We sell 1/18 and 1/24 scale crawlers and their spares. Owners break the steering servo first, so we want our own coreless micro steering servo, packed with a horn and an axle mount.

1. 3,000 sets a year. Works cost no more than 55 dollars a set, with tooling written off in the first year.
2. Stall torque 8.5 kg·cm (0.83 N·m) at 7.4 V and 17 W. On the horn supplied, that is a link pull of 6.9 kg.
3. 60° in 0.08 s at 7.4 V.
4. 0.2 N·m held steadily in 25 °C air, with the case no hotter than 60 °C.
5. 63° each way for pulses of 800 to 2,200 µs. It must never turn past 85°, even when forced, or the links cross.
6. The body must enter our existing trays, 13 mm wide. At most 36 mm over the ears, 35 mm high with the shaft, and 25 g.
7. Ears for M2 screws: four holes 28 × 7 mm apart, and two places on the centre line, 28 mm apart.
8. Output: 25-tooth spline, 4.9 mm diameter, with an M2.5 horn screw. Lead: three-socket JR plug, 2.54 mm pitch, 6.0 to 7.4 V.
9. The mount takes two axle screws in 1.5 mm holes 14 mm apart. One M2 cross screw holds the upper links in a 16 mm gap, 7.6 mm above those holes and 8 mm ahead of the axle's face. The servo must shift at least 3 mm fore and aft.
10. The mount should weigh at least 12 g, since weight low on the axle helps the truck climb.
11. Dust, mud and splashes, but no diving. Owners must be able to open it with hand tools to change gears.

We are a small machine shop that mills, turns and cuts gears. Our finest gear hob is module 0.3 and our smallest tap M1.6.

## Design

**Two ratings that pin the ratio**

The stall torque and the link pull fix the horn first: 0.83 N·m / 67.7 N puts its outer hole at 12.3 mm. I add one at 9.3 mm for shorter throws.

For the motor I take a bought coreless one, 10 mm in diameter and 15 long. It runs at 27,000 rpm at 7.4 V and stalls at 5.8 mN·m and 2.3 A, which is the 17 W allowed. I reckon 92% for each gear mesh, so 72% for four. The torque then needs a ratio of at least 0.83 / (0.0058 × 0.72) = 199. The speed, 750° a second, allows at most 162,000 / 750 = 216. I settle on 28/7 × 37/8 × 33/12 × 36/9 = 203.5.

Three meshes would lose less, but each would still need about 5.7:1. At module 0.3, even a 7-tooth pinion then wants a 40-tooth wheel, about 11.5 mm over its tips. With 0.6 mm walls and running clearance that is about 12.9 mm, with hardly any play in the tray, and on a 1.2 mm pin a 7-tooth pinion would keep a rim of only 0.2 mm. With four meshes the largest wheel is 10.64 mm, and the case can be 12 mm wide, swelling to 12.6 beside the motor.

**Four meshes between two ear screws**

The ear screws stand 28 mm apart and have 4.4 mm heads, so 23.6 mm is left for the body. Gears in a row, each on its own axis, would put 4.95 + 3 × 6.4 = 24.2 mm between motor and output, and some 36 mm of case round them. So I fold the train onto three axes. The motor stands at one end with its pinion up. The first and third gears turn on a fixed pin in the middle. The second gear runs free on the tail of the output shaft. The case comes to 23 mm.

At these centres standard teeth are too large: 36 and 9 teeth want 6.75 mm, and I have 6.4. The wheels are cut with a strong negative shift, which keeps the tooth count in the smaller circle.

A pinion beside a larger wheel can't be hobbed in one piece, because the hob would run into the wheel. Each of the three middle gears is therefore two pieces. The pinion's teeth are turned down at one end and slip into a broached hole of the same shape in the wheel, with retaining compound in the 0.01 mm of play. Torque goes through the teeth and not through the glue.

The last mesh carries 0.83 / 0.00489 m of base radius = 170 N. It gets most of the height, a face of 3.6 mm. I estimate about 2,300 MPa on its flanks in a stall, and half that at 0.2 N·m. That calls for case-hardened 16MnCr5. It is close to what such flanks bear at rest, so a stall test must confirm it. The middle pin is 1.2 mm hardened bearing steel. With the 170 N as a point load, 4.9 mm from the deck and 1.9 from the roof, it sees 233 N·mm / 0.17 mm³ = 1,370 MPa, which a hardened pin stands at rest, since it yields above 1,700. Stalls each way bend it to and fro, so its fatigue life has still to be worked out.

**The output shaft and what it leans on**

Wheel, journals and spline are one turned piece. The upper bearing is 6 × 10 × 2.5, the lower 2 × 7 × 2.5, and their centres are 9.45 mm apart. The link pulls at the horn arm's mid-thickness, 16 mm above the lower bearing. That puts 68 × 16 / 9.45 = 115 N on the upper one, and the tooth load adds 170 × 6.3 / 9.45 = 113 N. If both act the same way, the sum is about 228 N against a static rating of 218 with the usual cage. A bearing of 12 mm outside would cure it, but in a 13 mm body it leaves 0.5 mm of wall round a press fit, where I now have 1 mm. I keep the smaller size and take a full-complement bearing: the shaft only swings, and balls can take the cage's place. I reckon that the caged one has ten 1.2 mm balls on an 8 mm circle. Twenty fit there, put in through a filling notch, and double the rating to 436 N. The lower bearing is full-complement too: eleven balls for seven raise its 127 N to about 200.

A rod end moves the pull outward. I allow for one centred 3 mm beyond the horn's outer face, 20.7 mm above the lower bearing. A stall at the 9.3 mm hole then puts 89 × 20.7 / 9.45 + 113 = 308 N on the upper bearing. When link and teeth push opposite ways, the lower one sees 89 × 11.25 / 9.45 + 170 × 3.15 / 9.45 = 163 N. A third hole at 6.3 mm would make that 214 N, so the horn has none. I order the two bearings to static ratings of at least 320 and 170 N, which their maker has still to confirm, and they cost more than caged ones.

Only 17 of the output wheel's 36 teeth ever mesh. The rest are cut away, and the ends of the rim meet a ledge in the top case at 75° each way. In a stall against it the force is about 0.83 / 0.004 = 207 N on some 1.25 mm², or 165 MPa, where 6061-T6 yields at about 275. The ledge's root and the 0.6 mm wall behind it must be calculated too.

**A case without dies**

Three casting dies at a guessed 10,000 dollars each would add 10 dollars to each of the first year's sets. I mill the three sections from 6061-T6 and anodise them. Aluminium also carries the motor's heat, which a moulded plastic case would not. The case has 0.00244 m² of surface; at 13 W/m²K and 35 K it sheds 1.1 W. In a warm winding of about 3.8 Ω that allows 0.54 A, and 0.54 / 2.3 × 0.85 = 0.2 N·m, with nothing to spare.

The seams lie at 8 and 19 mm. The middle section holds the gear deck, with the motor bonded below it and centred by its nose. Four screws run up through the lower two sections into the top one. For M1.6, our smallest tap, the clearance hole of about 1.7 mm would leave 0.25 mm of wall at the corners. So I use M1.2 × 22 screws that form their own thread in a 1.1 mm hole, over about 2.6 mm.

Against dirt there are spigots with 0.02 mm of play a side, an O-ring of 5 × 0.6 on the shaft, squeezed by 0.1 mm, and a rubber grommet pinched between the lower sections. The seams have no gasket.

A 5 kΩ potentiometer sits under the deck, turned by a flat on the shaft's tail. The 0.8 mm board lies below it, notched round the motor, with a bridge rated at 5 A for 2.3 A of stall current. Eight wires meet there: three from the lead, two from the motor, three from the potentiometer. The last five have slack loops, so the board can be lifted out.

**Weight where it helps**

The mount base and its two posts come to about 1,680 mm³. In brass that is 14 g; in aluminium it would be 4.5 g and miss the wish. They are milled from C360 and painted black. The posts hold the ears and slide 3.5 mm in slots, each kept square by a peg behind its screw. The horn is milled aluminium with a broached spline.

**Going together and coming apart**

I build it upside down in the top case: O-ring, upper bearing slid in beside the stop ledge and then under it, pin, output shaft with a thin sleeve over its spline, then third, second and first gear and a thrust shim. The middle section, with lower bearing, motor and pinion fitted, lowers over pin and tail. Potentiometer, grommet, board and bottom follow, then the screws. For new gears the owner takes out the four screws and parts the upper seam. The silicone that holds the board peels off.

**Against the brief**

- Stall torque: 0.85 N·m by calculation, to be tested. Only 2% is spare, and the voltage lost in lead, bridge and shunt must still come off. If the test falls short, the ratio must rise, to 216 at most for the speed. Power: 17 W calculated, with no margin, to be tested.
- Link pull of 6.9 kg: 0.85 / 0.0123 = 69 N, or 7.0 kg, by calculation, to be tested with the torque. With a rod end at the 9.3 mm hole the upper bearing sees 308 N of the 320 ordered, and the lower one 163 N of 170. The bearings' maker must confirm the ratings before release.
- Speed: 0.075 s before gear drag, to be tested.
- Steady torque: 0.2 N·m calculated, with no margin, to be tested. The board's own heat isn't in that sum and, once added, takes it just below 0.2; a higher ratio would help here too. The controller must cut the current soon after a stall, and its firmware is still to be written.
- Travel: the stops leave room for 63° each way, which the firmware has to set, to be tested. They stand at 75°, inside the 85° limit, and their faces bear the stall torque, but the ledge's root isn't shown to; a harder blow from the wheels, on stops or gears, is to be tested.
- Size: 12.6 mm wide, 32.3 over the ears, 31.3 from screw heads to spline, against 13, 36 and 35, met. Mass: 20 g nominal; by volume about 22, or 24 with lead and plug, so close to 25 that it must be weighed.
- Ears (28 × 7 and 28 mm), spline (25 teeth, 4.9 mm), horn screw (M2.5), plug (JR, 2.54 mm), axle holes (1.5 mm, 14 apart) and link holes (16 mm gap, 7.6 up, 8 ahead): met.
- Mount: 14 g and 3.5 mm of shift, against 12 and 3, met. Its legs under the stall pull are to be tested.
- Dust and splashes: to be tested, with the dry seams as the likely leak; if they let water in, they need a gasket.
- Opening with hand tools: met for all gears but the motor's pinion, which is pressed on. We sell that one in a spare middle section, complete with motor, lower bearing, potentiometer, board and lead, so that the owner needs only the four screws; it is a dearer spare than a gear. A new output gear needs the thin sleeve to pass the seal; the kit has none yet, so one must be packed with that spare. On closing the shaft's flat must be lined up with the potentiometer again.
- Cost: not costed, which must be done against the 55 dollars before release. Bar-milled cases without dies and the bought motor and potentiometer serve it; the full-complement bearings add to it.

The thin rims under the pinions' teeth, 0.3 to 0.5 mm, stay open until their stress in a stall is calculated. One trade-off is play at the horn that I estimate at up to 0.8°. Nothing but the powered motor holds the position.

design.py (build123d, millimetres) builds the pieces and their assembly, and ends with product, the parts list, where each made piece names the folder of its shop programs. Part 1 of 2:

FILE: design.py
"""Coreless micro steering servo, 8.5 kg cm, with the horn and the axle mount of its kit."""

import math
from typing import NamedTuple

from build123d import *


# Case. Levels count from its underside; x runs from the spline end to the motor end.
LENGTH, WIDTH, CORNER_R, EDGE = 23, 12, 1, 0.15
LOW_SEAM, TOP_SEAM, TOP_FACE = 8, 19, 27
BOTTOM_H, MIDDLE_H, TOP_H = LOW_SEAM, TOP_SEAM - LOW_SEAM, TOP_FACE - TOP_SEAM
OUTPUT_X = -5.6
PIN_X, MOTOR_X = 0.8, 5.75
SWELL_X, SWELL_R, SWELL_BLEND = 5.5, 6.3, 4
PAD_H, PAD_R, PAD_CORNER, PAD_CORNER_R, PAD_WAIST_R, PAD_END_R = 0.4, 5.2, (8.5, 3.1), 1.7, 45, 20
BOSS_H, BOSS_D, SHAFT_HOLE = 0.4, 9.2, 5.2
EAR_SPAN, EAR_RISE, EAR_T, EAR_R = 32.3, 1, 1.6, 1.8
EAR_PITCH, EAR_ACROSS, EAR_HOLE, EAR_SLOT_R = 28, 7, 2.5, 0.8
FLUTE_H, FLUTE_DEPTH, FLUTE_PITCH, FLUTE_TOP, FLUTE_RUNOUT_R = 1, 0.1, 2.2, 17.3, 3
FLUTE_MOTOR_END, FLUTE_SPLINE_ENDS = 8, (0.5, -1.5, -3.5, -5.2)
RELIEF, RELIEF_DEPTH, RELIEF_R = 2.3, 0.6, 1.3
SCREW_X, SCREW_Y, SCREW_HEAD, SCREW_HEAD_H = 10.4, 4.9, 2, 0.8
SCREW_D, SCREW_PITCH, SCREW_L, SCREW_HOLE = 1.2, 0.25, 22, 1.3
SCREW_PILOT, SCREW_DRILLED, SCREW_GUIDE = 1.1, 4.5, 1  # the screws form their own thread, since the smallest tap is M1.6
SCREWS = [(i * SCREW_X, j * SCREW_Y) for i, j in ((1, 1), (-1, 1), (-1, -1), (1, -1))]
STAND = SCREW_HEAD_H - RELIEF_DEPTH

# Rooms in the case
FIT, PRESS, SLIP = 0.02, 0.01, 0.01  # play a side at the spigots; interference and play on the diameter at the seats
LEAD_IN, FINE_LEAD_IN = 0.3, 0.15  # chamfers at the seats; the fine one where the wall or the seat is too small for more
GEAR_ROOM_R, ROOF, DECK = 5.3, 24.1, 17.2
SPIGOT_X, SPIGOT_L, SPIGOT_W, SPIGOT_R, SPIGOT_H, TONGUE_X, TONGUE_L = 8.7, 4, 7.6, 1.6, 0.8, -1.9, 2.6
DECK_ROOMS, THRUST_D, THRUST_H = ((OUTPUT_X, 5.4), (PIN_X, 4.85), (MOTOR_X, 1.7)), 2.6, 0.1  # place and radius of each room
BOARD_ROOM_X, BOARD_ROOM_Y, BOARD_ROOM_CUT, BOARD_ROOM_R = (-10.8, 1.6), 5.3, 2.5, 1.6
FLOOR, LEDGE, MOTOR_ROOM_R, WIRE_ROOM_END, WIRE_ROOM_TOP = 0.6, 0.5, 5.15, -0.6, 12
LIP_H, LIP_WALL, LIP_RELIEF = 2.2, 0.8, 1.5
NOTCH_W, NOTCH_H, FLANGE_ROOM_L, FLANGE_ROOM_TOP = 5, 2.4, 3, 10.3
STOP, STOP_Z, STOP_INNER_R, STOP_RELIEF_R, STOP_RELIEF_D = 75, 21.5, 3.45, 4.95, 1.5


class Bearing(NamedTuple):
    bore: float
    outside: float
    width: float
    wall: float  # of each ring
    low: float  # level of its lower face

    @property
    def high(self):
        return self.low + self.width

    @property
    def seat(self):
        return self.outside - PRESS

    @property
    def journal(self):
        return self.bore - SLIP / 2


UPPER_BEARING, UPPER_RELIEF, UPPER_LEAD_IN, UPPER_LEAD_ARC = Bearing(6, 10, 2.5, 0.6, ROOF), (9, 0.1), 0.2, 260
LOWER_BEARING, LOWER_RELIEF = Bearing(2, 7, 2.5, 0.8, 14.65), 5.5
RING_EDGE, SHIM_BORE, SHIM_D, SHIM_T = 0.1, 2.02, 3.5, 0.3
SEAL_D, SEAL_CORD, SEAL_GROOVE_D, SEAL_GROOVE_H = 5, 0.6, 6, 0.75  # O-ring 5 x 0.6, squeezed by a sixth
SEAL_LEAD_IN, SEAL_LEAD_ANGLE, SEAL_EDGE_R = 0.3, 20, 0.1  # the groove's lead-in, at the angle of ISO 3601-2 and with both edges rounded
SEAL_LOW = UPPER_BEARING.high + UPPER_RELIEF[1]
SEAL_Z = SEAL_LOW + SEAL_GROOVE_H - SEAL_CORD / 2
PIN_D, PIN_L, PIN_Z, PIN_PILOT, PIN_ROOM = 1.2, 10, 16.5, 1.1, 0.2  # the smallest reamer is 2, so its seats and bores are sized with a round broach

# Coreless motor 1015, potentiometer, board
MOTOR_D, MOTOR_L, MOTOR_FACE, MOTOR_BORE, MOTOR_CAP = 10, 15, 16.4, 10.15, 0.9  # the nose alone centres the motor, and epoxy fills the bore
NOSE_D, NOSE_H, MOTOR_SHAFT_D, MOTOR_SHAFT_L = 2.4, 0.5, 1, 2.3
MOTOR_PRESS, MOTOR_PRESS_BAND = 0.015, 0.005  # the pinion's interference on the motor's shaft, and how far its bore may be over size
COIL_D, COIL_T, COIL_FRONT, COIL_END, COIL_DISC, COIL_GAP = 8.4, 0.4, 1.2, 13, 1, 0.15
MOTOR_TAG, MOTOR_TAG_X, MOTOR_TAG_Y = (1, 0.2, 0.5), -3.5, 1.05
POT_W, POT_R, POT_H, POT_TOP, POT_PLAY, POT_FLOOR = 8.4, 3, 3, 14.1, 0.1, 0.3
POT_ROTOR_D, POT_HOLE, POT_TAG, POT_TAG_X, POT_TAG_PITCH = 3.6, 2.2, (1, 0.2, 0.8), 2.8, 1.6
BOARD_T, BOARD_PLAY, BOARD_NOTCH_R = 0.8, 0.1, 5.4
SHEET_L, SHEET_W, SHEET_R, SHEET_T = 20, 9, 4, 0.1
BOARD_Z = LOW_SEAM - LIP_H - BOARD_T
LEDGE_Z = BOARD_Z - BOARD_PLAY
LEAD_PADS = [(-5.7, k * 1.4) for k in (-1, 0, 1)]  # minus, plus, signal
POT_PADS = [(OUTPUT_X + POT_TAG_X, k * POT_TAG_PITCH) for k in (-1, 0, 1)]
MOTOR_PADS = [(-1.2, k * MOTOR_TAG_Y) for k in (-1, 1)]  # on the board's underside


class Gear(NamedTuple):
    teeth: int
    shift: float
    tip: float  # outside diameter
    low: float  # levels of its two faces
    high: float
    backlash: float = 0.01  # comes off each tooth's thickness

    @property
    def root(self):
        return MODULE * (self.teeth - 2.5 + 2 * self.shift)

    @property
    def width(self):
        return self.high - self.low


# Gear train, 28/7 x 37/8 x 33/12 x 36/9 = 203.5 : 1. Module 0.3 is the finest hob, so the first three meshes are coarser than usual
# In a stall the last mesh carries 170 N: 2330 MPa on the flanks (1140 at the steady torque), 560 at the pinion's root and 700 at the wheel's. The contact ratios are 1.19 to 1.29.
MODULE, PRESSURE_ANGLE = 0.3, 25
MOTOR_PINION = Gear(7, 0.45, 2.87, 17.3, 18.7)
FIRST_WHEEL = Gear(28, -1.29, 8.05, 17.35, 18.05)
FIRST_PINION = Gear(8, 0.45, 3.19, 17.35, 18.9)
SECOND_WHEEL = Gear(37, -1.45, 10.64, 18.2, 18.8)
SECOND_PINION = Gear(12, 0.55, 4.45, 18.2, 20.35)
THIRD_WHEEL = Gear(33, -1.55, 9.44, 18.95, 20.25)
THIRD_PINION = Gear(9, 0.45, 3.5, 18.95, 24.05, 0.005)
OUTPUT_WHEEL = Gear(36, -1.45, 10.36, 20.4, 24, 0.005)
SPLINE_TEETH, SPLINE_D, SPLINE_ROOT, SPLINE_GROOVE, SPLINE_LOW, SPLINE_TOP = 25, 4.9, 4.3, 70, 27.6, 31.1  # 25T micro servo spline
STUB_HEIGHT, STUB_CLEAR, STUB_PLAY, STUB_LEAD_IN, RUN, END_PLAY = 0.4, 0.12, 0.01, 0.1, 0.03, 0.05
PIN_BORE, TAIL_BORE, SECOND_HUB_D = 1.23, 2.38, 3.1  # the tail's bore is a 3/32 inch reamer
SECTOR_TEETH, SECTOR_Z, SECTOR_ROOT_R, SECTOR_HUB_D, SHOULDER_D = 17, 21.7, 1.3, 4.6, 6.6
TAIL_END, TAIL_FLAT, TAIL_FLAT_L, TAIL_RUNNING_D = 11.6, 0.5, 2.7, 2.35
TAIL_SHOULDER = LOWER_BEARING.high + SHIM_T + END_PLAY
SECOND_HUB_L = SECOND_PINION.low - TAIL_SHOULDER
SHAFT_THREAD, SHAFT_PITCH, SHAFT_SINK, SPLINE_CHAMFER = 2.5, 0.45, 2.9, 0.3
SHAFT_TAPPED, SHAFT_DRILLED = 5, 6
TRAVEL = 63  # each way, for pulses of 800 to 2200 microseconds

# Lead and JR plug, 2.54 mm pitch
CORE_D = 1.2
MOTOR_WIRE_D, POT_WIRE_D = 0.6, 0.5
PLUG_L, PLUG_W, PLUG_T, PLUG_BEVEL, PLUG_PITCH, PLUG_SOCKET = 13.6, 7.7, 2.5, 0.4, 2.54, 1.1
PLUG_GRIP_L, PLUG_GRIP_STEP = 4.8, 0.15
CONTACT_W, CONTACT_L, CONTACT_PIN, PLUG_FRONT_WALL = 1.6, 11, 0.64, 0.6
PLUG_AT, PLUG_TURN = (-27.2, -10.4), (21, -19, 112)
HANK = [(-22, 24, -0.2, 1), (-28.3, 44, -0.3, 1), (-35, 48.7, -1, -0.2), (-39.7, 42, 0.25, -1), (-31, 9, 0.25, -1), (-25.2, 3.2, 1, 0.15), (-21.6, 8, -0.15, 1),
        (-24.3, 24, -0.25, 1), (-30.3, 42, -0.3, 1), (-34.8, 45.4, -1, -0.25), (-37.4, 40.6, 0.3, -1)]  # the lead on the floor: place and heading
GROMMET_COLLAR, GROMMET_OUT, GROMMET_SQUEEZE = 0.5, 1.5, 0.3
FLANGE_W, FLANGE_T, FLANGE_CATCH = 4, 1.2, 0.9  # the grommet's inner flange

# Horn
HORN_R, HORN_BACK, HORN_BACK_R, HORN_TIP_R, HORN_T, HUB_H, HORN_EDGE = 4.1, 3.8, 1.5, 2.7, 3.4, 1.4, 0.3
HORN_HOLES, HORN_THREAD, HORN_SINK = (9.3, 12.3), 2, 5.6
SOCKET_DEPTH, SOCKET_ROOM, SOCKET_PLAY, HORN_PILOT, HORN_BORE = 2.2, 0.1, 0.02, 4.5, 2.7
HORN_SCREW_L, HORN_SCREW_HEAD, HEX_KEY = 6, 4.5, 1.5

# Axle mount. z runs forward from its rear face, y from the top of its plate toward the servo.
PLATE_L, PLATE_T, PLATE_DEPTH, PLATE_R, PLATE_CUT, PLATE_EDGE = 34, 1.7, 13, 1.5, 1, 0.3
LINK_LUG_X, LINK_LUG_T, LINK_LUG_Y, LINK_LUG_TOP, LINK_LUG_R, LINK_LUG_BLEND = 8, 2, -8.1, 10.7, 2, 2.5
LINK_HOLE, LINK_THREAD, LINK_CLEAR = (-5.1, 8), 2, 2.5
LEG_X, LEG_T, LEG_SLANT, LEG_R = 12.6, 3, 35, 1.6
FOOT, FOOT_D, FOOT_BOSS_D, FOOT_BOSS_H, FOOT_EDGE, FOOT_HOLE = (7, -12.7), 4.2, 3.5, 1, 0.2, 1.5
SLOT_X, SLOT_W, SLOT_FRONT, SLOT_TRAVEL, SLOT_DEPTH = EAR_PITCH / 2, 2.1, 8.5, 3.5, 2.5
PEG_D, PEG_H, PEG_BEHIND = 2.05, 1.2, 2.5  # it runs in the slot behind the screw, and keeps the post square
POST_W, POST_H, POST_L, POST_FRONT, POST_EDGE = 4.6, 8.3, 6, 10.6, 0.3
POST_THREAD, POST_PITCH, POST_SCREW_L, POST_TAPPED, POST_DRILLED = 2, 0.4, 5, 3.9, 4.5
POST_SCREW_HEAD, POST_SCREW_KEY = (3.5, 1.1), 1.3  # low, so that the link screw's head passes it
EAR_SCREW_L, EAR_SCREW_HEAD = 6, (4.4, 1.3)
MOUNT_AT, HORN_AT, HORN_SCREW_AT = (31, 26), (-31, -30), (-39, -30)

ON = (Align.CENTER, Align.CENTER, Align.MIN)
UNDER = (Align.CENTER, Align.CENTER, Align.MAX)


def level(z):
    return Plane.XY.offset(z)


def polar(radius, angle):
    return radius * math.cos(angle), radius * math.sin(angle)


def toward(a, b, distance):
    return Vector(a) + (Vector(b) - Vector(a)).normalized() * distance


def corners_at(sketch, test):
    return [v for v in sketch.vertices() if test(v)]


def rims(part, z, radius):
    """The round edges of one radius at one height."""
    return [e for e in part.edges().filter_by(GeomType.CIRCLE) if abs(e.radius - radius) < 1e-4 and abs(e.arc_center.Z - z) < 1e-4]


def lead_in(x, z, d, size=LEAD_IN, way=1, arc=360):
    """The cone that chamfers the mouth of a seat which opens up (1) or down (-1), over an arc about +x."""
    with BuildPart() as cone:
        with Locations(Plane((x, 0, z), x_dir=(*polar(1, -way * math.radians(arc / 2)), 0), z_dir=(0, 0, way))):
            add(Solid.make_cone(d / 2 - size, d / 2 + size, 2 * size, Plane.XY.offset(-2 * size), arc))
    return cone.part


# Outlines

def case_outline():
    with BuildSketch() as sketch:
        RectangleRounded(LENGTH, WIDTH, CORNER_R)
    return sketch.sketch


def swollen_outline():
    """The lower two sections swell round the motor."""
    with BuildSketch() as sketch:
        add(case_outline())
        with Locations((SWELL_X, 0)):
            Circle(SWELL_R)
        Rectangle(LENGTH, 2 * WIDTH, mode=Mode.INTERSECT)
        fillet(corners_at(sketch, lambda v: abs(abs(v.Y) - WIDTH / 2) < 1e-6 and abs(math.hypot(v.X - SWELL_X, v.Y) - SWELL_R) < 1e-6), SWELL_BLEND)
    return sketch.sketch


def ear_blank():
    with BuildSketch() as sketch:
        RectangleRounded(EAR_SPAN, WIDTH, EAR_R)
    return sketch.sketch


def ear_outline():
    with BuildSketch() as sketch:
        add(ear_blank())
        with GridLocations(EAR_SPAN, 0, 2, 1):
            SlotCenterToCenter(EAR_SPAN - EAR_PITCH, EAR_HOLE, mode=Mode.SUBTRACT)
        fillet(corners_at(sketch, lambda v: abs(v.X) > EAR_SPAN / 2 - 1e-6 and abs(v.Y) < EAR_HOLE), EAR_SLOT_R)
    return sketch.sketch


def pad_outline():
    """Round at the spline, with hollow sides and a hollow end between two round corners."""
    head, corner = Vector(OUTPUT_X, 0), Vector(PAD_CORNER)
    span, a, b = (corner - head).length, PAD_WAIST_R + PAD_R, PAD_WAIST_R + PAD_CORNER_R
    waist = head + (corner - head).normalized().rotate(Axis.Z, math.degrees(math.acos((a * a + span * span - b * b) / (2 * a * span)))) * a
    end = Vector(corner.X + math.sqrt((PAD_END_R + PAD_CORNER_R) ** 2 - corner.Y ** 2), 0)
    upper = [toward(head, waist, PAD_R), toward(corner, waist, PAD_CORNER_R), toward(corner, end, PAD_CORNER_R)]
    lower = [Vector(p.X, -p.Y) for p in upper]
    with BuildSketch() as sketch:
        with BuildLine():
            ThreePointArc(lower[0], head - (PAD_R, 0), upper[0])
            RadiusArc(upper[0], upper[1], -PAD_WAIST_R)
            RadiusArc(upper[1], upper[2], PAD_CORNER_R)
            RadiusArc(upper[2], lower[2], -PAD_END_R)
            RadiusArc(lower[2], lower[1], PAD_CORNER_R)
            RadiusArc(lower[1], lower[0], -PAD_WAIST_R)
        make_face()
    return sketch.sketch


def gear_room():
    with BuildSketch() as sketch:
        with Locations(((OUTPUT_X + PIN_X) / 2, 0)):
            SlotCenterToCenter(PIN_X - OUTPUT_X, 2 * GEAR_ROOM_R)
    return sketch.sketch


def spigot_outline(inset=0):
    with BuildSketch() as sketch:
        with Locations((SPIGOT_X, 0)):
            RectangleRounded(SPIGOT_L - 2 * inset, SPIGOT_W - 2 * inset, SPIGOT_R - inset)
    return sketch.sketch


def tongue_bar():
    """It spans the gear room; the deck's rooms leave a tongue at each of its ends."""
    with BuildSketch() as sketch:
        with Locations((TONGUE_X, 0)):
            RectangleRounded(TONGUE_L, 2 * (GEAR_ROOM_R - FIT), LEAD_IN + FINE_LEAD_IN)
    return sketch.sketch


def sector_end():
    """The angle at which the rim ends, at the root of the sector's last tooth."""
    return math.pi * (SECTOR_TEETH - 1) / OUTPUT_WHEEL.teeth + half_tooth(OUTPUT_WHEEL, OUTPUT_WHEEL.root / 2)


def by_stop(radius, off=0, side=1):
    """A place by one face of the stop ledge: so far from the output's axis, and so far off the face."""
    x, y = polar(math.hypot(radius, off), sector_end() + math.radians(STOP) - math.atan2(off, radius))
    return OUTPUT_X + x, side * y


def stop_ledge():
    """It stands out from the end wall, and the ends of the output wheel's rim meet its two faces."""
    with BuildSketch() as sketch:
        Polygon((OUTPUT_X, 0), by_stop(2 * GEAR_ROOM_R), by_stop(2 * GEAR_ROOM_R, side=-1), align=None)
        with Locations((OUTPUT_X, 0)):
            Circle(GEAR_ROOM_R + LEAD_IN, mode=Mode.INTERSECT)
            Circle(STOP_INNER_R, mode=Mode.SUBTRACT)
    return sketch.sketch


def stop_reliefs():
    return [by_stop(STOP_RELIEF_R, STOP_RELIEF_D / 2, side) for side in (1, -1)]


def seal_groove():
    """Half a section through the O-ring's groove, from the relief over the bearing; y = 0 is its mouth."""
    wall, (relief_d, relief_h) = SEAL_GROOVE_D / 2, UPPER_RELIEF
    mouth = wall + SEAL_LEAD_IN * math.tan(math.radians(SEAL_LEAD_ANGLE))
    with BuildSketch() as sketch:
        Polygon((0, -relief_h), (relief_d / 2, -relief_h), (relief_d / 2, 0), (mouth, 0), (wall, SEAL_LEAD_IN), (wall, SEAL_GROOVE_H), (0, SEAL_GROOVE_H), align=None)
        fillet(corners_at(sketch, lambda v: 0 < v.X < relief_d / 2 - 1e-6 and v.Y < SEAL_GROOVE_H - 1e-6), SEAL_EDGE_R)
    return sketch.sketch


def board_room(inset=0, end=BOARD_ROOM_X[1]):
    """The board's room, with two corners cut back for the case screws."""
    x0, x1, y = BOARD_ROOM_X[0] + inset, end - inset, BOARD_ROOM_Y - inset
    cut = BOARD_ROOM_CUT - inset * (2 - math.sqrt(2))
    with BuildSketch() as sketch:
        Polygon((x1, -y), (x1, y), (x0 + cut, y), (x0, y - cut), (x0, cut - y), (x0 + cut, -y), align=None)
        fillet(sketch.vertices(), BOARD_ROOM_R)
    return sketch.sketch


def bottom_room():
    with BuildSketch() as sketch:
        add(board_room(LEDGE, MOTOR_X + LEDGE))
        with Locations((MOTOR_X, 0)):
            Circle(MOTOR_ROOM_R)
    return sketch.sketch


def wire_room():
    return board_room(LIP_WALL, WIRE_ROOM_END + LIP_WALL)


def lip_relief():
    """Over the board only the lip's rim is left, outside all pads and tracks."""
    return board_room(LIP_WALL, MOTOR_X)


def flange_room():
    with BuildSketch() as sketch:
        with Locations((BOARD_ROOM_X[0] + FLANGE_ROOM_L / 2, 0)):
            SlotCenterToCenter(FLANGE_W, FLANGE_ROOM_L, rotation=90)
    return sketch.sketch


def pot_outline(play=0):
    with BuildSketch() as sketch:
        RectangleRounded(POT_W + 2 * play, POT_W + 2 * play, POT_R + play)
    return sketch.sketch


def pot_rotor_hole():
    """A light push fit on the flatted tail of the output shaft."""
    with BuildSketch() as sketch:
        Circle(LOWER_BEARING.journal / 2 - PRESS)
        split(bisect_by=Plane.YZ.offset(TAIL_FLAT - PRESS), keep=Keep.BOTTOM)
    return sketch.sketch


def board_outline():
    with BuildSketch() as sketch:
        add(board_room(BOARD_PLAY))
        with Locations((MOTOR_X, 0)):
            Circle(BOARD_NOTCH_R, mode=Mode.SUBTRACT)
    return sketch.sketch


def half_tooth(gear, radius):
    """Half the angle that a hobbed tooth takes up at this radius: the fillet that the hob's corner leaves, and the involute above it."""
    involute = lambda a: math.tan(a) - a
    alpha, pitch, root = math.radians(PRESSURE_ANGLE), MODULE * gear.teeth / 2, gear.root / 2
    roll = math.sqrt(max(radius ** 2 - root ** 2, 0))
    if roll * math.tan(alpha) < pitch - root:
        corner = MODULE * (math.pi / 4 - 1.25 * math.tan(alpha)) + gear.backlash / 2
        return math.pi / gear.teeth + (roll - corner) / pitch - math.atan(roll / root)
    thickness = MODULE * (math.pi / 2 + 2 * gear.shift * math.tan(alpha)) - gear.backlash
    return thickness / (2 * pitch) + involute(alpha) - involute(math.acos(pitch * math.cos(alpha) / radius))


def gear_outline(gear):
    """Hobbed teeth, the first on +x."""
    root, tip = gear.root / 2, gear.tip / 2
    radii = [root + (tip - root) * (k / 8) ** 2 for k in range(9)]
    step = 2 * math.pi / gear.teeth
    with BuildSketch() as sketch:
        with BuildLine():
            for k in range(gear.teeth):
                rise, fall = ([polar(r, k * step + side * half_tooth(gear, r)) for r in radii] for side in (-1, 1))
                Spline(rise)
                RadiusArc(rise[-1], fall[-1], -tip)
                Spline(fall[::-1])
                RadiusArc(fall[0], polar(root, (k + 1) * step - half_tooth(gear, root)), -root)
        make_face()
    return sketch.sketch


def stub_d(pinion):
    """A pinion's teeth are turned down to this diameter where they carry its wheel."""
    return round(pinion.root + 2 * STUB_HEIGHT, 1)


def wheel_pilot(pinion):
    return round(pinion.root + 2 * STUB_CLEAR, 1)


def wheel_socket(pinion):
    """Corners of the broached hole in a wheel. It follows the flanks of the pinion's turned-down teeth, with play all round."""
    inner, outer = wheel_pilot(pinion) / 2, stub_d(pinion) / 2 + STUB_PLAY
    flank = [(r, half_tooth(pinion, r) + STUB_PLAY / r) for r in (inner + (outer - inner) * k / 3 for k in range(4))]
    tooth = [*((r, -a) for r, a in flank), (outer, 0), *flank[::-1]]
    return [polar(r, 2 * math.pi * k / pinion.teeth + a) for k in range(pinion.teeth) for r, a in tooth]


def spline_corners(root, tip, play=0):
    """The spline's vee grooves between two diameters, the first on +x."""
    half = math.radians(SPLINE_GROOVE / 2)
    flank = [(d / 2, half - math.asin((SPLINE_ROOT * math.sin(half) + 2 * play) / d)) for d in (root, tip)]
    groove = [(r, -a) for r, a in flank[::-1]] + flank[flank[0][1] < 1e-9:]
    return [polar(r, 2 * math.pi * k / SPLINE_TEETH + a) for k in range(SPLINE_TEETH) for r, a in groove]


HORN_SOCKET = spline_corners(HORN_PILOT, SPLINE_D + 2 * SOCKET_PLAY, SOCKET_PLAY)


# Case

def make_top_case():
    ledge, roof, crown = STOP_Z - TOP_SEAM, ROOF - TOP_SEAM, TOP_H + PAD_H + BOSS_H
    with BuildPart() as part:
        extrude(case_outline(), TOP_H)
        chamfer(part.edges().group_by(Axis.Z)[-1], EDGE)
        with BuildSketch(level(TOP_H)):
            add(pad_outline())
        extrude(amount=PAD_H)
        chamfer(part.edges().group_by(Axis.Z)[-1], EDGE)
        with Locations((OUTPUT_X, 0, TOP_H + PAD_H)):
            Cylinder(BOSS_D / 2, BOSS_H, align=ON)
        chamfer(part.edges().group_by(Axis.Z)[-1], EDGE)
        with BuildSketch(level(EAR_RISE)):
            add(ear_outline())
            with GridLocations(EAR_PITCH, EAR_ACROSS, 2, 2):
                Circle(EAR_HOLE / 2, mode=Mode.SUBTRACT)
        extrude(amount=EAR_T)
        # Gear room, the spigot's pocket, stop ledge, and the seats of bearing, seal and pin
        extrude(gear_room(), roof, mode=Mode.SUBTRACT)
        extrude(spigot_outline(), roof, mode=Mode.SUBTRACT)
        extrude(stop_ledge(), ledge, dir=(0, 0, 1))
        with Locations(*stop_reliefs()):
            Cylinder(STOP_RELIEF_D / 2, ledge, align=ON, mode=Mode.SUBTRACT)
        with Locations((OUTPUT_X, 0, roof)):
            Cylinder(UPPER_BEARING.seat / 2, UPPER_BEARING.width, align=ON, mode=Mode.SUBTRACT)
            Cylinder(SHAFT_HOLE / 2, crown - roof, align=ON, mode=Mode.SUBTRACT)
        with BuildSketch(Plane.XZ.shift_origin((OUTPUT_X, 0, SEAL_LOW - TOP_SEAM))):
            add(seal_groove())
        revolve(axis=Axis((OUTPUT_X, 0, 0), (0, 0, 1)), mode=Mode.SUBTRACT)
        with Locations((PIN_X, 0, roof)):
            Cylinder((PIN_D - PRESS) / 2, PIN_Z + PIN_L - ROOF, align=ON, mode=Mode.SUBTRACT)
            Cylinder(PIN_PILOT / 2, PIN_Z + PIN_L + PIN_ROOM - ROOF, align=ON, mode=Mode.SUBTRACT)
        add([lead_in(PIN_X, roof, PIN_D, FINE_LEAD_IN, -1), lead_in(OUTPUT_X, roof, UPPER_BEARING.seat, UPPER_LEAD_IN, -1, UPPER_LEAD_ARC)], mode=Mode.SUBTRACT)
        with Locations(*SCREWS):
            Cylinder(SCREW_HOLE / 2, SCREW_GUIDE, align=ON, mode=Mode.SUBTRACT)
            Cylinder(SCREW_PILOT / 2, SCREW_DRILLED, align=ON, mode=Mode.SUBTRACT)
    return part.part


def flute_ends(k):
    """Where the k-th pair of flutes from the top is still at full depth."""
    runout = math.sqrt(FLUTE_DEPTH * (2 * FLUTE_RUNOUT_R - FLUTE_DEPTH))
    return FLUTE_SPLINE_ENDS[k] - runout, FLUTE_MOTOR_END + runout


def make_middle_case():
    deck, seat = DECK - LOW_SEAM, LOWER_BEARING.low - LOW_SEAM
    with BuildPart() as part:
        extrude(swollen_outline(), MIDDLE_H, dir=(0, 0, 1))
        # Four shallow milled flutes round each end
        for k in range(len(FLUTE_SPLINE_ENDS)):
            left, right = flute_ends(k)
            with BuildSketch(level(FLUTE_TOP - k * FLUTE_PITCH - LOW_SEAM)):
                Rectangle(LENGTH + 1, WIDTH + 0.1)
                RectangleRounded(LENGTH - 2 * FLUTE_DEPTH, WIDTH - 2 * FLUTE_DEPTH, CORNER_R - FLUTE_DEPTH, mode=Mode.SUBTRACT)
                with Locations(((left + right) / 2, 0)):
                    Rectangle(right - left, 2 * WIDTH, mode=Mode.SUBTRACT)
                    with GridLocations(right - left, WIDTH + 2 * (FLUTE_RUNOUT_R - FLUTE_DEPTH), 2, 2):
                        Circle(FLUTE_RUNOUT_R)
            extrude(amount=-FLUTE_H, mode=Mode.SUBTRACT)
        # Spigot and tongues into the top case, and the gear deck
        with BuildSketch(level(MIDDLE_H)):
            add([spigot_outline(FIT), tongue_bar()])
        extrude(amount=SPIGOT_H)
        chamfer(part.edges().group_by(Axis.Z)[-1], LEAD_IN)
        with BuildSketch(level(deck)):
            for x, radius in DECK_ROOMS:
                with Locations((x, 0)):
                    Circle(radius)
        extrude(amount=MIDDLE_H + SPIGOT_H - deck, mode=Mode.SUBTRACT)
        with Locations((PIN_X, 0, deck)):
            Cylinder(THRUST_D / 2, THRUST_H, align=ON)
        with Locations((PIN_X, 0, PIN_Z - PIN_ROOM - LOW_SEAM)):
            Cylinder((PIN_D + SLIP) / 2, PIN_L, align=ON, mode=Mode.SUBTRACT)
        with Locations((OUTPUT_X, 0, seat)):
            Cylinder(LOWER_BEARING.seat / 2, deck - seat, align=ON, mode=Mode.SUBTRACT)
            Cylinder(LOWER_RELIEF / 2, seat, align=UNDER, mode=Mode.SUBTRACT)
        add([lead_in(PIN_X, deck + THRUST_H, PIN_D, FINE_LEAD_IN), lead_in(OUTPUT_X, deck, LOWER_BEARING.seat)], mode=Mode.SUBTRACT)
        # Lip into the bottom case, rooms for wires and potentiometer, and the motor's bore with the pilot for its nose
        extrude(board_room(FIT), LIP_H, dir=(0, 0, -1))
        chamfer(part.edges().group_by(Axis.Z)[0], LEAD_IN)
        for room, top in ((lip_relief(), LIP_RELIEF - LIP_H), (wire_room(), WIRE_ROOM_TOP - LOW_SEAM), (flange_room(), FLANGE_ROOM_TOP - LOW_SEAM)):
            with BuildSketch(level(-LIP_H)):
                add(room)
            extrude(amount=LIP_H + top, mode=Mode.SUBTRACT)
        with BuildSketch():
            with Locations((OUTPUT_X, 0)):
                add(pot_outline(POT_PLAY))
        extrude(amount=POT_TOP - LOW_SEAM, mode=Mode.SUBTRACT)
        with Locations((MOTOR_X, 0, -LIP_H)):
            Cylinder(MOTOR_BORE / 2, LIP_H + MOTOR_FACE - LOW_SEAM, align=ON, mode=Mode.SUBTRACT)
            Cylinder((NOSE_D + SLIP) / 2, LIP_H + deck, align=ON, mode=Mode.SUBTRACT)
        # Lead notch, and the gap in the lip behind it
        with Locations((-LENGTH / 2, 0, 0)):
            Box(NOTCH_W, NOTCH_W, NOTCH_H, mode=Mode.SUBTRACT)
        with Locations((BOARD_ROOM_X[0], 0, 0)):
            Box(FLANGE_ROOM_L, FLANGE_W + FLANGE_ROOM_L, LIP_H, align=UNDER, mode=Mode.SUBTRACT)
        with Locations(*SCREWS):
            Cylinder(SCREW_HOLE / 2, MIDDLE_H, align=ON, mode=Mode.SUBTRACT)
    return part.part


def make_bottom_case():
    with BuildPart() as part:
        extrude(swollen_outline(), BOTTOM_H, dir=(0, 0, 1))
        with BuildSketch():
            with GridLocations(LENGTH, WIDTH, 2, 2):
                RectangleRounded(2 * RELIEF, 2 * RELIEF, RELIEF_R)
        extrude(amount=RELIEF_DEPTH, mode=Mode.SUBTRACT)
        # The board's rebate, room for motor and parts, lead notch
        with BuildSketch(level(LEDGE_Z)):
            add(board_room())
        extrude(amount=BOTTOM_H, mode=Mode.SUBTRACT)
        chamfer(part.faces().sort_by(Axis.Z)[-1].inner_wires()[0].edges(), LEAD_IN)
        with BuildSketch(level(FLOOR)):
            add(bottom_room())
        extrude(amount=BOTTOM_H, mode=Mode.SUBTRACT)
        with Locations((-LENGTH / 2, 0, BOTTOM_H)):
            Box(NOTCH_W, NOTCH_W, NOTCH_H, mode=Mode.SUBTRACT)
        with Locations(*SCREWS):
            Cylinder(SCREW_HOLE / 2, BOTTOM_H, align=ON, mode=Mode.SUBTRACT)
    return part.part


def make_case_screw():
    with BuildPart() as part:
        Cylinder(SCREW_HEAD / 2, SCREW_HEAD_H, align=ON)
        fillet(part.edges().group_by(Axis.Z)[-1], 0.35)
        with BuildSketch(level(SCREW_HEAD_H)):
            Rectangle(1.2, 0.3)
            Rectangle(0.3, 1.2)
        extrude(amount=-0.5, mode=Mode.SUBTRACT)
        Cylinder(SCREW_D / 2, SCREW_L, align=UNDER)
        chamfer(part.edges().group_by(Axis.Z)[0], SCREW_PITCH / 2)
    return part.part


# Gear train

def wheel(gear, pinion):
    with BuildPart() as part:
        with BuildSketch():
            add(gear_outline(gear))
            Polygon(*wheel_socket(pinion), align=None, mode=Mode.SUBTRACT)
        extrude(amount=gear.width)
        add(lead_in(0, gear.width, wheel_pilot(pinion), STUB_LEAD_IN), mode=Mode.SUBTRACT)
    return part.part


def pinion(gear, bore, carries=None):
    with BuildPart() as part:
        with BuildSketch():
            add(gear_outline(gear))
            Circle(bore / 2, mode=Mode.SUBTRACT)
        extrude(amount=gear.width)
        add(lead_in(0, gear.width, bore, FINE_LEAD_IN), mode=Mode.SUBTRACT)
        if carries:
            stub = stub_d(gear) / 2
            with BuildSketch(Plane.XZ):
                Polygon((stub - STUB_LEAD_IN, 0), (gear.tip, 0), (gear.tip, carries.width), (stub, carries.width), (stub, STUB_LEAD_IN), align=None)
            revolve(axis=Axis.Z, mode=Mode.SUBTRACT)
    return part.part


def make_motor_pinion():
    """It goes onto the motor's shaft with its lead-in first, until the two are flush."""
    return pinion(MOTOR_PINION, MOTOR_SHAFT_D - MOTOR_PRESS)


def make_first_wheel():
    return wheel(FIRST_WHEEL, FIRST_PINION)


def make_first_pinion():
    return pinion(FIRST_PINION, PIN_BORE, FIRST_WHEEL)


def make_second_wheel():
    return wheel(SECOND_WHEEL, SECOND_PINION)


def make_second_pinion():
    """Its hub reaches down past the first wheel and stands on the thrust shim."""
    with BuildPart() as part:
        add(pinion(SECOND_PINION, TAIL_BORE, SECOND_WHEEL))
        with BuildSketch():
            Circle(SECOND_HUB_D / 2)
            Circle(TAIL_BORE / 2, mode=Mode.SUBTRACT)
        extrude(amount=-SECOND_HUB_L)
    return part.part


def make_third_wheel():
    return wheel(THIRD_WHEEL, THIRD_PINION)


def make_third_pinion():
    return pinion(THIRD_PINION, PIN_BORE, THIRD_WHEEL)


def sector_outline(hub):
    """What is left of the output wheel round a hub of this diameter; its two ends are the stop faces."""
    reach = OUTPUT_WHEEL.tip / 2 + 0.2
    x, y = polar(reach, sector_end())
    with BuildSketch() as sketch:
        with BuildLine():
            Polyline((x, y), (0, 0), (x, -y))
            ThreePointArc((x, -y), (reach, 0), (x, y))
        make_face()
        Circle(hub / 2)
        fillet(corners_at(sketch, lambda v: v.X > 0 and abs(math.hypot(v.X, v.Y) - hub / 2) < 1e-6), SECTOR_ROOT_R)
    return sketch.sketch


def make_output_gear():
    """Wheel, journals and spline in one piece; z = 0 is the underside of the wheel."""
    z = lambda height: height - OUTPUT_WHEEL.low
    top, tail = z(SPLINE_TOP), z(TAIL_END)
    with BuildPart() as part:
        extrude(gear_outline(OUTPUT_WHEEL), OUTPUT_WHEEL.width, dir=(0, 0, 1))
        # The teeth that never mesh are cut away, and further in beside the stop ledge
        for hub, height in ((SHOULDER_D, OUTPUT_WHEEL.width), (SECTOR_HUB_D, z(SECTOR_Z))):
            with BuildSketch():
                Circle(OUTPUT_WHEEL.tip)
                add(sector_outline(hub), mode=Mode.SUBTRACT)
            extrude(amount=height, mode=Mode.SUBTRACT)
        # Collar, journal and the seal's land
        with Locations((0, 0, OUTPUT_WHEEL.width)):
            for d, height in ((SHOULDER_D, UPPER_BEARING.low), (UPPER_BEARING.journal, UPPER_BEARING.high), (SEAL_D, SPLINE_LOW)):
                Cylinder(d / 2, height - OUTPUT_WHEEL.high, align=ON)
        chamfer(rims(part, z(UPPER_BEARING.high), UPPER_BEARING.journal / 2), LEAD_IN)
        with BuildSketch(level(z(SPLINE_LOW))):
            Polygon(*spline_corners(SPLINE_ROOT, SPLINE_D), align=None)
        extrude(amount=SPLINE_TOP - SPLINE_LOW)
        with BuildSketch(Plane.XZ):
            Polygon((SPLINE_D / 2 - SPLINE_CHAMFER, top), (SPLINE_D / 2 + SPLINE_CHAMFER, top - 2 * SPLINE_CHAMFER), (SPLINE_D / 2 + SPLINE_CHAMFER, top), align=None)
        revolve(axis=Axis.Z, mode=Mode.SUBTRACT)
        with Locations((0, 0, top)):
            CounterSinkHole(SHAFT_THREAD / 2, SHAFT_SINK / 2, SHAFT_TAPPED, counter_sink_angle=90)
            Cylinder((SHAFT_THREAD - SHAFT_PITCH) / 2, SHAFT_DRILLED, align=UNDER, mode=Mode.SUBTRACT)
        # Tail through the second gear, with a shoulder on the thrust shim and a flat for the potentiometer
        Cylinder(TAIL_RUNNING_D / 2, -z(TAIL_SHOULDER), align=UNDER)
        fillet(rims(part, 0, TAIL_RUNNING_D / 2), FINE_LEAD_IN)
        Cylinder(LOWER_BEARING.journal / 2, -tail, align=UNDER)
        chamfer(part.edges().group_by(Axis.Z)[0], LEAD_IN)
        with Locations((TAIL_FLAT, 0, tail)):
            Box(LOWER_BEARING.bore, LOWER_BEARING.bore, TAIL_FLAT_L, align=(Align.MIN, Align.CENTER, Align.MIN), mode=Mode.SUBTRACT)
    return part.part


def ring(inside, outside, height):
    with BuildPart() as part:
        with BuildSketch():
            Circle(outside / 2)
            Circle(inside / 2, mode=Mode.SUBTRACT)
        extrude(amount=height)
    return part.part


def inner_ring(bearing):
    bore, _, width, wall, _ = bearing
    with BuildPart() as part:
        add(ring(bore, bore + 2 * wall, width))
        chamfer(rims(part, 0, bore / 2) + rims(part, width, bore / 2), RING_EDGE)
    return part.part


def outer_ring(bearing):
    bore, outside, width, wall, _ = bearing
    with BuildPart() as part:
        add(ring(outside - 2 * wall, outside, width))
        with BuildSketch(level(width / 2)):
            Circle(outside / 2 - wall)
            Circle(bore / 2 + wall + RUN, mode=Mode.SUBTRACT)
        extrude(amount=width / 2 - 2 * RING_EDGE, both=True)
        chamfer(rims(part, 0, outside / 2) + rims(part, width, outside / 2), RING_EDGE)
    return part.part


def make_thrust_shim():
    """It gives the tail's small shoulder and the second gear a full face on the lower bearing's inner ring."""
    return ring(SHIM_BORE, SHIM_D, SHIM_T)


def make_shaft_seal():
    with BuildPart() as part:
        Torus((SEAL_D + SEAL_CORD) / 2, SEAL_CORD / 2)
    return part.part


def make_gear_pin():
    with BuildPart() as part:
        Cylinder(PIN_D / 2, PIN_L, align=ON)
        chamfer(part.edges().filter_by(GeomType.CIRCLE), PIN_D / 10)
    return part.part


# Electrics

def coil_section(gap=0):
    """Half a section through the hollow winding and the commutator disc that carries it."""
    outer, inner, end, front = COIL_D / 2 + gap, COIL_D / 2 - COIL_T - gap, -COIL_END - gap, -COIL_FRONT + gap
    disc = -COIL_END + COIL_DISC + gap
    with BuildSketch() as sketch:
        Polygon((0, end), (outer, end), (outer, front), (inner, front), (inner, disc), (0, disc), align=None)
    return sketch.sketch


def make_motor():
    """Can, fixed magnet and end cap; z = 0 is the face that bears on the deck. An anvil backs the shaft through the cap when the pinion is pressed on."""
    with BuildPart() as part:
        Cylinder(MOTOR_D / 2, MOTOR_L - MOTOR_CAP, align=UNDER)
        fillet(part.edges().group_by(Axis.Z)[-1], 0.5)
        Cylinder(MOTOR_D / 2 - 0.2, MOTOR_L, align=UNDER)
        Cylinder(NOSE_D / 2, NOSE_H, align=ON)
        chamfer(part.edges().group_by(Axis.Z)[-1], 0.1)
        Cylinder(MOTOR_SHAFT_D / 2 + RUN, 2 * MOTOR_L, mode=Mode.SUBTRACT)
        with BuildSketch(Plane.XZ):
            add(coil_section(COIL_GAP))
        revolve(axis=Axis.Z, mode=Mode.SUBTRACT)
        with Locations((MOTOR_TAG_X, 0, -MOTOR_L)), GridLocations(0, 2 * MOTOR_TAG_Y, 1, 2):
            Box(*MOTOR_TAG, align=UNDER)
    return part.part


def make_motor_rotor():
    with BuildPart() as part:
        with BuildSketch(Plane.XZ):
            add(coil_section())
        revolve(axis=Axis.Z)
        with BuildSketch(level(MOTOR_SHAFT_L)):
            Circle(MOTOR_SHAFT_D / 2)
        extrude(amount=-(MOTOR_SHAFT_L + MOTOR_L - MOTOR_CAP / 2))
        chamfer(part.edges().group_by(Axis.Z)[-1], 0.1)
    return part.part


def make_potentiometer():
    """Its rotor is turned to the shaft's flat through the hole in its floor."""
    with BuildPart() as part:
        extrude(pot_outline(), POT_H)
        chamfer(part.edges().group_by(Axis.Z)[-1], LEAD_IN)
        Cylinder(POT_HOLE / 2, POT_H, align=ON, mode=Mode.SUBTRACT)
        with Locations((0, 0, POT_FLOOR)):
            Cylinder(POT_ROTOR_D / 2 + RUN, POT_H, align=ON, mode=Mode.SUBTRACT)
        with Locations((POT_TAG_X, 0, 0)), GridLocations(0, POT_TAG_PITCH, 1, 3):
            Box(*POT_TAG, align=UNDER)
    return part.part


def make_pot_rotor():
    with BuildPart() as part:
        with BuildSketch(level(POT_FLOOR + RUN)):
            Circle(POT_ROTOR_D / 2)
            add(pot_rotor_hole(), mode=Mode.SUBTRACT)
        extrude(amount=POT_H - POT_FLOOR - 2 * RUN)
        chamfer(part.faces().sort_by(Axis.Z)[-1].inner_wires()[0].edges(), LEAD_IN)
    return part.part


def make_board():
    with BuildPart() as part:
        extrude(board_outline(), BOARD_T, dir=(0, 0, 1))
    return part.part


def make_insulating_sheet():
    with BuildPart() as part:
        with BuildSketch():
            RectangleRounded(SHEET_L, SHEET_W, SHEET_R)
        extrude(amount=SHEET_T)
    return part.part


def make_grommet():
    """x = 0 is the case's end face, z = 0 the lower seam. The two case sections squeeze its waist by a fifth, onto the lead, and its flange bears behind both their walls."""
    wall = LENGTH / 2 + BOARD_ROOM_X[0]
    with BuildPart() as part:
        with BuildSketch(Plane.YZ):
            RectangleRounded(NOTCH_W + 2 * GROMMET_COLLAR, NOTCH_H + 2 * GROMMET_COLLAR, GROMMET_COLLAR)
        extrude(amount=-GROMMET_OUT, taper=12)
        with BuildSketch(Plane.YZ):
            Rectangle(NOTCH_W, NOTCH_H + GROMMET_SQUEEZE)
        extrude(amount=wall)
        with BuildSketch(Plane.YZ.offset(wall)):
            Rectangle(FLANGE_W, NOTCH_H + 2 * FLANGE_CATCH)
        extrude(amount=FLANGE_T)
        with BuildSketch(Plane.YZ):
            SlotCenterToCenter(2 * CORE_D, CORE_D)
        extrude(amount=LENGTH, both=True, mode=Mode.SUBTRACT)
    return part.part


def make_plug():
    """JR servo plug; x runs from its mouth to the lead, and the two bevels are its key."""
    with BuildPart() as part:
        for start, step in ((0, 0), (PLUG_L - PLUG_GRIP_L, PLUG_GRIP_STEP)):
            with BuildSketch(Plane.YZ.offset(start)) as section:
                with Locations((0, step / 2)):
                    Rectangle(PLUG_W + step, PLUG_T + step)
                chamfer(section.vertices().group_by(Axis.Y)[-1], PLUG_BEVEL)
            extrude(amount=PLUG_L - start)
        for start, size in ((0, PLUG_SOCKET), (PLUG_FRONT_WALL, CONTACT_W)):
            with BuildSketch(Plane.YZ.offset(start)):
                with GridLocations(PLUG_PITCH, 0, 3, 1):
                    Rectangle(size, size)
            extrude(amount=PLUG_L, mode=Mode.SUBTRACT)
    return part.part


def make_contact():
    with BuildPart() as part:
        with BuildSketch(Plane.YZ):
            Rectangle(CONTACT_W, CONTACT_W)
            Rectangle(CONTACT_PIN, CONTACT_PIN, mode=Mode.SUBTRACT)
        extrude(amount=CONTACT_L / 2)
        with BuildSketch(Plane.YZ.offset(CONTACT_L / 2)):
            Circle(CONTACT_W / 2 - 0.05)
            Circle(CORE_D / 2, mode=Mode.SUBTRACT)
        extrude(amount=CONTACT_L / 2)
    return part.part


# Kit: horn and axle mount

def horn_outline():
    slant = math.acos((HORN_R - HORN_TIP_R) / HORN_HOLES[-1])
    (x0, y0), (x1, y1) = polar(HORN_R, slant), polar(HORN_TIP_R, slant)
    with BuildSketch() as sketch:
        Circle(HORN_R)
        Polygon((x0, -y0), (HORN_HOLES[-1] + x1, -y1), (HORN_HOLES[-1] + x1, y1), (x0, y0), align=None)
        with Locations((HORN_HOLES[-1], 0)):
            Circle(HORN_TIP_R)
        split(bisect_by=Plane.YZ.offset(-HORN_BACK))
        fillet(sketch.vertices().group_by(Axis.X)[0], HORN_BACK_R)
    return sketch.sketch


def make_horn():
    """z = 0 is the outer face; the hub points up."""
    top = HORN_T + HUB_H
    with BuildPart() as part:
        extrude(horn_outline(), HORN_T, dir=(0, 0, 1))
        chamfer(part.edges().group_by(Axis.Z)[0], HORN_EDGE)
        with BuildSketch(level(HORN_T)):
            add(horn_outline())
            Circle(HORN_R, mode=Mode.INTERSECT)
        extrude(amount=HUB_H)
        with Locations(*[(x, 0) for x in HORN_HOLES]):
            Cylinder(HORN_THREAD / 2, HORN_T, align=ON, mode=Mode.SUBTRACT)
        with Locations(Plane.XY.reverse()):
            CounterSinkHole(HORN_BORE / 2, HORN_SINK / 2, counter_sink_angle=90)
        # 25T spline socket; the shaft's end bears on its floor
        with Locations((0, 0, top)):
            Cylinder(HORN_PILOT / 2, SOCKET_DEPTH + SOCKET_ROOM, align=UNDER, mode=Mode.SUBTRACT)
        with BuildSketch(level(top)):
            Polygon(*HORN_SOCKET, align=None)
        extrude(amount=-SOCKET_DEPTH, mode=Mode.SUBTRACT)
        add(lead_in(0, top, HORN_PILOT), mode=Mode.SUBTRACT)
    return part.part


def make_horn_screw():
    with BuildPart() as part:
        Cone(SHAFT_THREAD / 2, HORN_SCREW_HEAD / 2, (HORN_SCREW_HEAD - SHAFT_THREAD) / 2, align=UNDER)
        Cylinder(SHAFT_THREAD / 2, HORN_SCREW_L, align=UNDER)
        chamfer(part.edges().group_by(Axis.Z)[0], SHAFT_PITCH / 2)
        with BuildSketch():
            RegularPolygon(HEX_KEY / 2, 6, major_radius=False)
        extrude(amount=-1, mode=Mode.SUBTRACT)
    return part.part


def leg_outline():
    """The right leg, which bends inward to its foot on the axle."""
    slant = math.radians(LEG_SLANT)
    (x, y), r, plate = FOOT, FOOT_D / 2, -PLATE_T / 2
    outer, inner = (x + r * math.sin(slant), y - r * math.cos(slant)), (x - r * math.sin(slant), y + r * math.cos(slant))
    knee, crotch = (LEG_X, outer[1] + (LEG_X - outer[0]) * math.tan(slant)), (LINK_LUG_X, inner[1] + (LINK_LUG_X - inner[0]) * math.tan(slant))
    with BuildSketch() as sketch:
        Polygon((LINK_LUG_X, plate), crotch, inner, outer, knee, (LEG_X, plate), align=None)
        fillet(corners_at(sketch, lambda v: min(math.dist((v.X, v.Y), p) for p in (knee, crotch)) < 1e-6), LEG_R)
        with Locations(FOOT):
            Circle(r)
    return sketch.sketch


def mount_outline(legs, lug=LINK_LUG_T):
    """The plate's edge with the legs, or above them with the link lugs; the cutter rounds the corners between, but for the face of the link screw's head."""
    with BuildSketch() as sketch:
        if legs:
            add(leg_outline())
        else:
            with Locations((LINK_LUG_X, 0)):
                Rectangle(lug, -LINK_LUG_Y, align=(Align.MIN, Align.MAX))
        mirror(about=Plane.YZ)
        Rectangle(PLATE_L, PLATE_T, align=(Align.CENTER, Align.MAX))
        fillet(corners_at(sketch, lambda v: abs(v.Y + PLATE_T) < 1e-6 and min(abs(abs(v.X) - x) for x in (LINK_LUG_X, LEG_X)) < 1e-6), LEG_R)
    return sketch.sketch


def plate_outline():
    """Seen from the servo: x along the plate, y forward."""
    with BuildSketch() as sketch:
        Rectangle(PLATE_L, PLATE_DEPTH, align=(Align.CENTER, Align.MIN))
        fillet(sketch.vertices().group_by(Axis.Y)[-1], PLATE_R)
        chamfer(sketch.vertices().group_by(Axis.Y)[0], PLATE_CUT)
    return sketch.sketch


def post_slot(x):
    with BuildSketch() as sketch:
        SlotCenterPoint((x, SLOT_FRONT - (SLOT_TRAVEL + PEG_BEHIND) / 2), (x, SLOT_FRONT), SLOT_W)
    return sketch.sketch

def post_outline():
    with BuildSketch() as sketch:
        Rectangle(POST_W, POST_L, align=(Align.CENTER, Align.MAX))
        chamfer(sketch.vertices(), POST_EDGE)
    return sketch.sketch


def peg_outline():
    with BuildSketch() as sketch:
        with Locations((0, SLOT_FRONT - PEG_BEHIND - POST_FRONT)):
            Circle(PEG_D / 2)
    return sketch.sketch


def make_mount_base():
    with BuildPart() as part:
        extrude(mount_outline(legs=False), LINK_LUG_TOP, dir=(0, 0, 1))
        fillet(part.edges().filter_by(Axis.X).group_by(Axis.Y)[0].group_by(Axis.Z)[-1], LINK_LUG_R)
        extrude(mount_outline(legs=True), LEG_T, dir=(0, 0, 1))
        Box(PLATE_L, PLATE_T, PLATE_DEPTH, align=(Align.CENTER, Align.MAX, Align.MIN))
        fillet([e for e in part.edges().filter_by(Axis.Y) if math.dist((abs(e.center().X), e.center().Z), (LINK_LUG_X + LINK_LUG_T, LEG_T)) < 1e-6], LINK_LUG_BLEND)
        with BuildSketch(Plane.XZ):
            add(plate_outline())
        extrude(amount=PLATE_L, mode=Mode.INTERSECT)
        chamfer(part.edges().group_by(Axis.Y)[-1], PLATE_EDGE)
        with Locations(FOOT, (-FOOT[0], FOOT[1])):
            Cylinder(FOOT_BOSS_D / 2, LEG_T + FOOT_BOSS_H, align=ON)
            Cylinder(FOOT_HOLE / 2, LEG_T + FOOT_BOSS_H, align=ON, mode=Mode.SUBTRACT)
        chamfer(rims(part, LEG_T + FOOT_BOSS_H, FOOT_BOSS_D / 2), FOOT_EDGE)
        # The lugs for the upper links: one tapped, one clear
        for side, hole in ((1, LINK_THREAD), (-1, LINK_CLEAR)):
            with BuildSketch(Plane.YZ):
                with Locations(LINK_HOLE):
                    Circle(hole / 2)
            extrude(amount=side * PLATE_L / 2, mode=Mode.SUBTRACT)
        # Slots in which the posts shift fore and aft
        with BuildSketch(Plane.XZ):
            add([post_slot(-SLOT_X), post_slot(SLOT_X)])
        extrude(amount=SLOT_DEPTH, mode=Mode.SUBTRACT)
    return part.part


def make_mount_post():
    """z = 0 is the face for the servo's ear, y = 0 the foot; both holes and the peg lie on x = 0."""
    with BuildPart() as part:
        with BuildSketch(Plane.XZ):
            add(post_outline())
        extrude(amount=-POST_H)
        extrude(Plane.XZ * peg_outline(), PEG_H)
        chamfer(part.edges().group_by(Axis.Y)[0], LEAD_IN)
        with Locations((0, SWELL_R, 0)):
            Hole(POST_THREAD / 2)
        with BuildSketch(Plane.XZ):
            with Locations((0, SLOT_FRONT - POST_FRONT)):
                Circle(POST_THREAD / 2)
        extrude(amount=-POST_TAPPED, mode=Mode.SUBTRACT)
        with Locations(Location((0, 0, SLOT_FRONT - POST_FRONT), (-90, 0, 0))):
            Cylinder((POST_THREAD - POST_PITCH) / 2, POST_DRILLED, align=ON, mode=Mode.SUBTRACT)
    return part.part


def button_screw(length, head, key):
    r, height, shank = head[0] / 2, head[1], POST_THREAD / 2
    with BuildPart() as part:
        with BuildSketch(Plane.XZ):
            with BuildLine():
                Polyline((shank, height), (0, height), (0, -length), (shank - 0.2, -length), (shank, 0.2 - length), (shank, 0), (r, 0), (r, 0.3))
                RadiusArc((r, 0.3), (shank, height), -r)
            make_face()
        revolve(axis=Axis.Z)
        with BuildSketch(level(height)):
            RegularPolygon(key / 2, 6, major_radius=False)
        extrude(amount=0.3 - height, mode=Mode.SUBTRACT)
    return part.part


def make_post_screw():
    return button_screw(POST_SCREW_L, POST_SCREW_HEAD, POST_SCREW_KEY)


def make_ear_screw():
    return button_screw(EAR_SCREW_L, EAR_SCREW_HEAD, HEX_KEY)


# Placing

def at(x, z, y=0):
    """A place in the servo, which stands on its screw heads."""
    return x, y, z + STAND


def in_mesh(gear, turn, other, way):
    """The turn at which the other gear, which lies that way from this one, fits into its teeth."""
    return way + 180 + (180 - (turn - way) * gear.teeth) / other.teeth


def lead_core(k, plug):
    """One of the flat lead's three cores, from its pad through the grommet and a hank on the floor to its contact."""
    side, edge = k * CORE_D, (1.5 - k) * CORE_D
    (pad_x, pad_y), mouth = LEAD_PADS[k + 1], -LENGTH / 2
    on_plug = lambda x: tuple((plug * Location((x, -k * PLUG_PITCH, 0))).position)
    inward = tuple(-Plane(plug).x_dir)
    way = [(at(pad_x + 0.8, BOARD_Z + BOARD_T + CORE_D / 2, pad_y), (-1, 0, 0)),
           (at(mouth + 2, LOW_SEAM, side), (-1, 0, 0)), (at(mouth - GROMMET_OUT, LOW_SEAM, side), (-1, 0, 0)),
           ((-18.8 + 0.8 * side, 5.5, 7.8 - 0.6 * side), (-0.15, 1, -0.15)),
           *(((x, y, edge), (dx, dy, 0)) for x, y, dx, dy in HANK),
           ((-29, 23, 5 + edge), (0.3, -1, 0.35)), ((-28.3 + 0.5 * side, 12, 9 - 0.85 * side), (-0.25, -1, -0.05)),
           (on_plug(PLUG_L), inward), (on_plug(PLUG_FRONT_WALL + CONTACT_L * 0.7), inward)]
    return {"d": CORE_D, "finish": "black plastic", "through": [["case", p, d] for p, d in way]}


def motor_wire(k):
    """Folded back on itself, so that it has slack while the board is out."""
    (x, y), high, r = MOTOR_PADS[k], BOARD_Z - MOTOR_WIRE_D / 2, 3 * MOTOR_WIRE_D
    low, turn = high - 2 * r, x - 0.6
    way = [(at(MOTOR_X + MOTOR_TAG_X - MOTOR_TAG[0] / 2, low, y), (-1, 0, 0)), (at(turn, low, y), (-1, 0, 0)), (at(turn - r, low + r, y), (0, 0, 1)),
           (at(turn, high, y), (1, 0, 0)), (at(x + 0.5, high, y), (1, 0, 0))]
    return {"d": MOTOR_WIRE_D, "finish": ("black plastic", "red plastic")[k], "through": [["case", p, d] for p, d in way]}


def pot_wire(k):
    """With a loop, so that the board can be lifted out and soldered."""
    (x, y), high, r = POT_PADS[k], POT_TOP - POT_H - POT_TAG[2] / 2, 3 * POT_WIRE_D
    way = [(at(x - POT_TAG[0] / 2, high, y), (-1, 0, 0)), (at(x - 2 * r, high, y), (-1, 0, 0)), (at(x - 3 * r, high - r, y), (0, 0, -1)), (at(x - 2 * r, high - 2 * r, y), (1, 0, 0)),
           (at(x - r, high - 2 * r, y), (1, 0, 0)), (at(x, high - 3 * r, y), (0, 0, -1)), (at(x, BOARD_Z + BOARD_T, y), (0, 0, -1))]
    return {"d": POT_WIRE_D, "finish": ("black plastic", "yellow plastic", "red plastic")[k], "through": [["case", p, d] for p, d in way]}


def put(*copies, way=(0, 0, 1), travel=20):
    return {"put": list(copies), "from": way, "travel": travel}


def group(name, first, *steps):
    return {"group": name, "steps": [{"put": first}, *steps]}


def made(name, material, finish):
    return {name: {"folder": name.lower().replace(" ", "_"), "material": material, "finish": finish}}


def screw(name, finish, d, pitch, length, start=0):
    return {"bought": name, "material": "steel", "finish": finish, "threads": [{"male": True, "d": d, "pitch": pitch, "from": [0, 0, -start], "to": [0, 0, -length]}]}


if __name__ == "__main__":
    case_screw, contact, post, post_screw, ear_screw = make_case_screw(), make_contact(), make_mount_post(), make_post_screw(), make_ear_screw()
    tilt = Rotation(*PLUG_TURN)
    plug = Location((*PLUG_AT, -(tilt * Location((0, PLUG_W / 2, -PLUG_T / 2))).position.Z)) * tilt
    third = in_mesh(OUTPUT_WHEEL, 0, THIRD_PINION, 0)
    second = in_mesh(THIRD_WHEEL, third, SECOND_PINION, 180)
    first = in_mesh(SECOND_WHEEL, second, FIRST_PINION, 0)
    mount, posts = Location(MOUNT_AT), (-SLOT_X, SLOT_X)
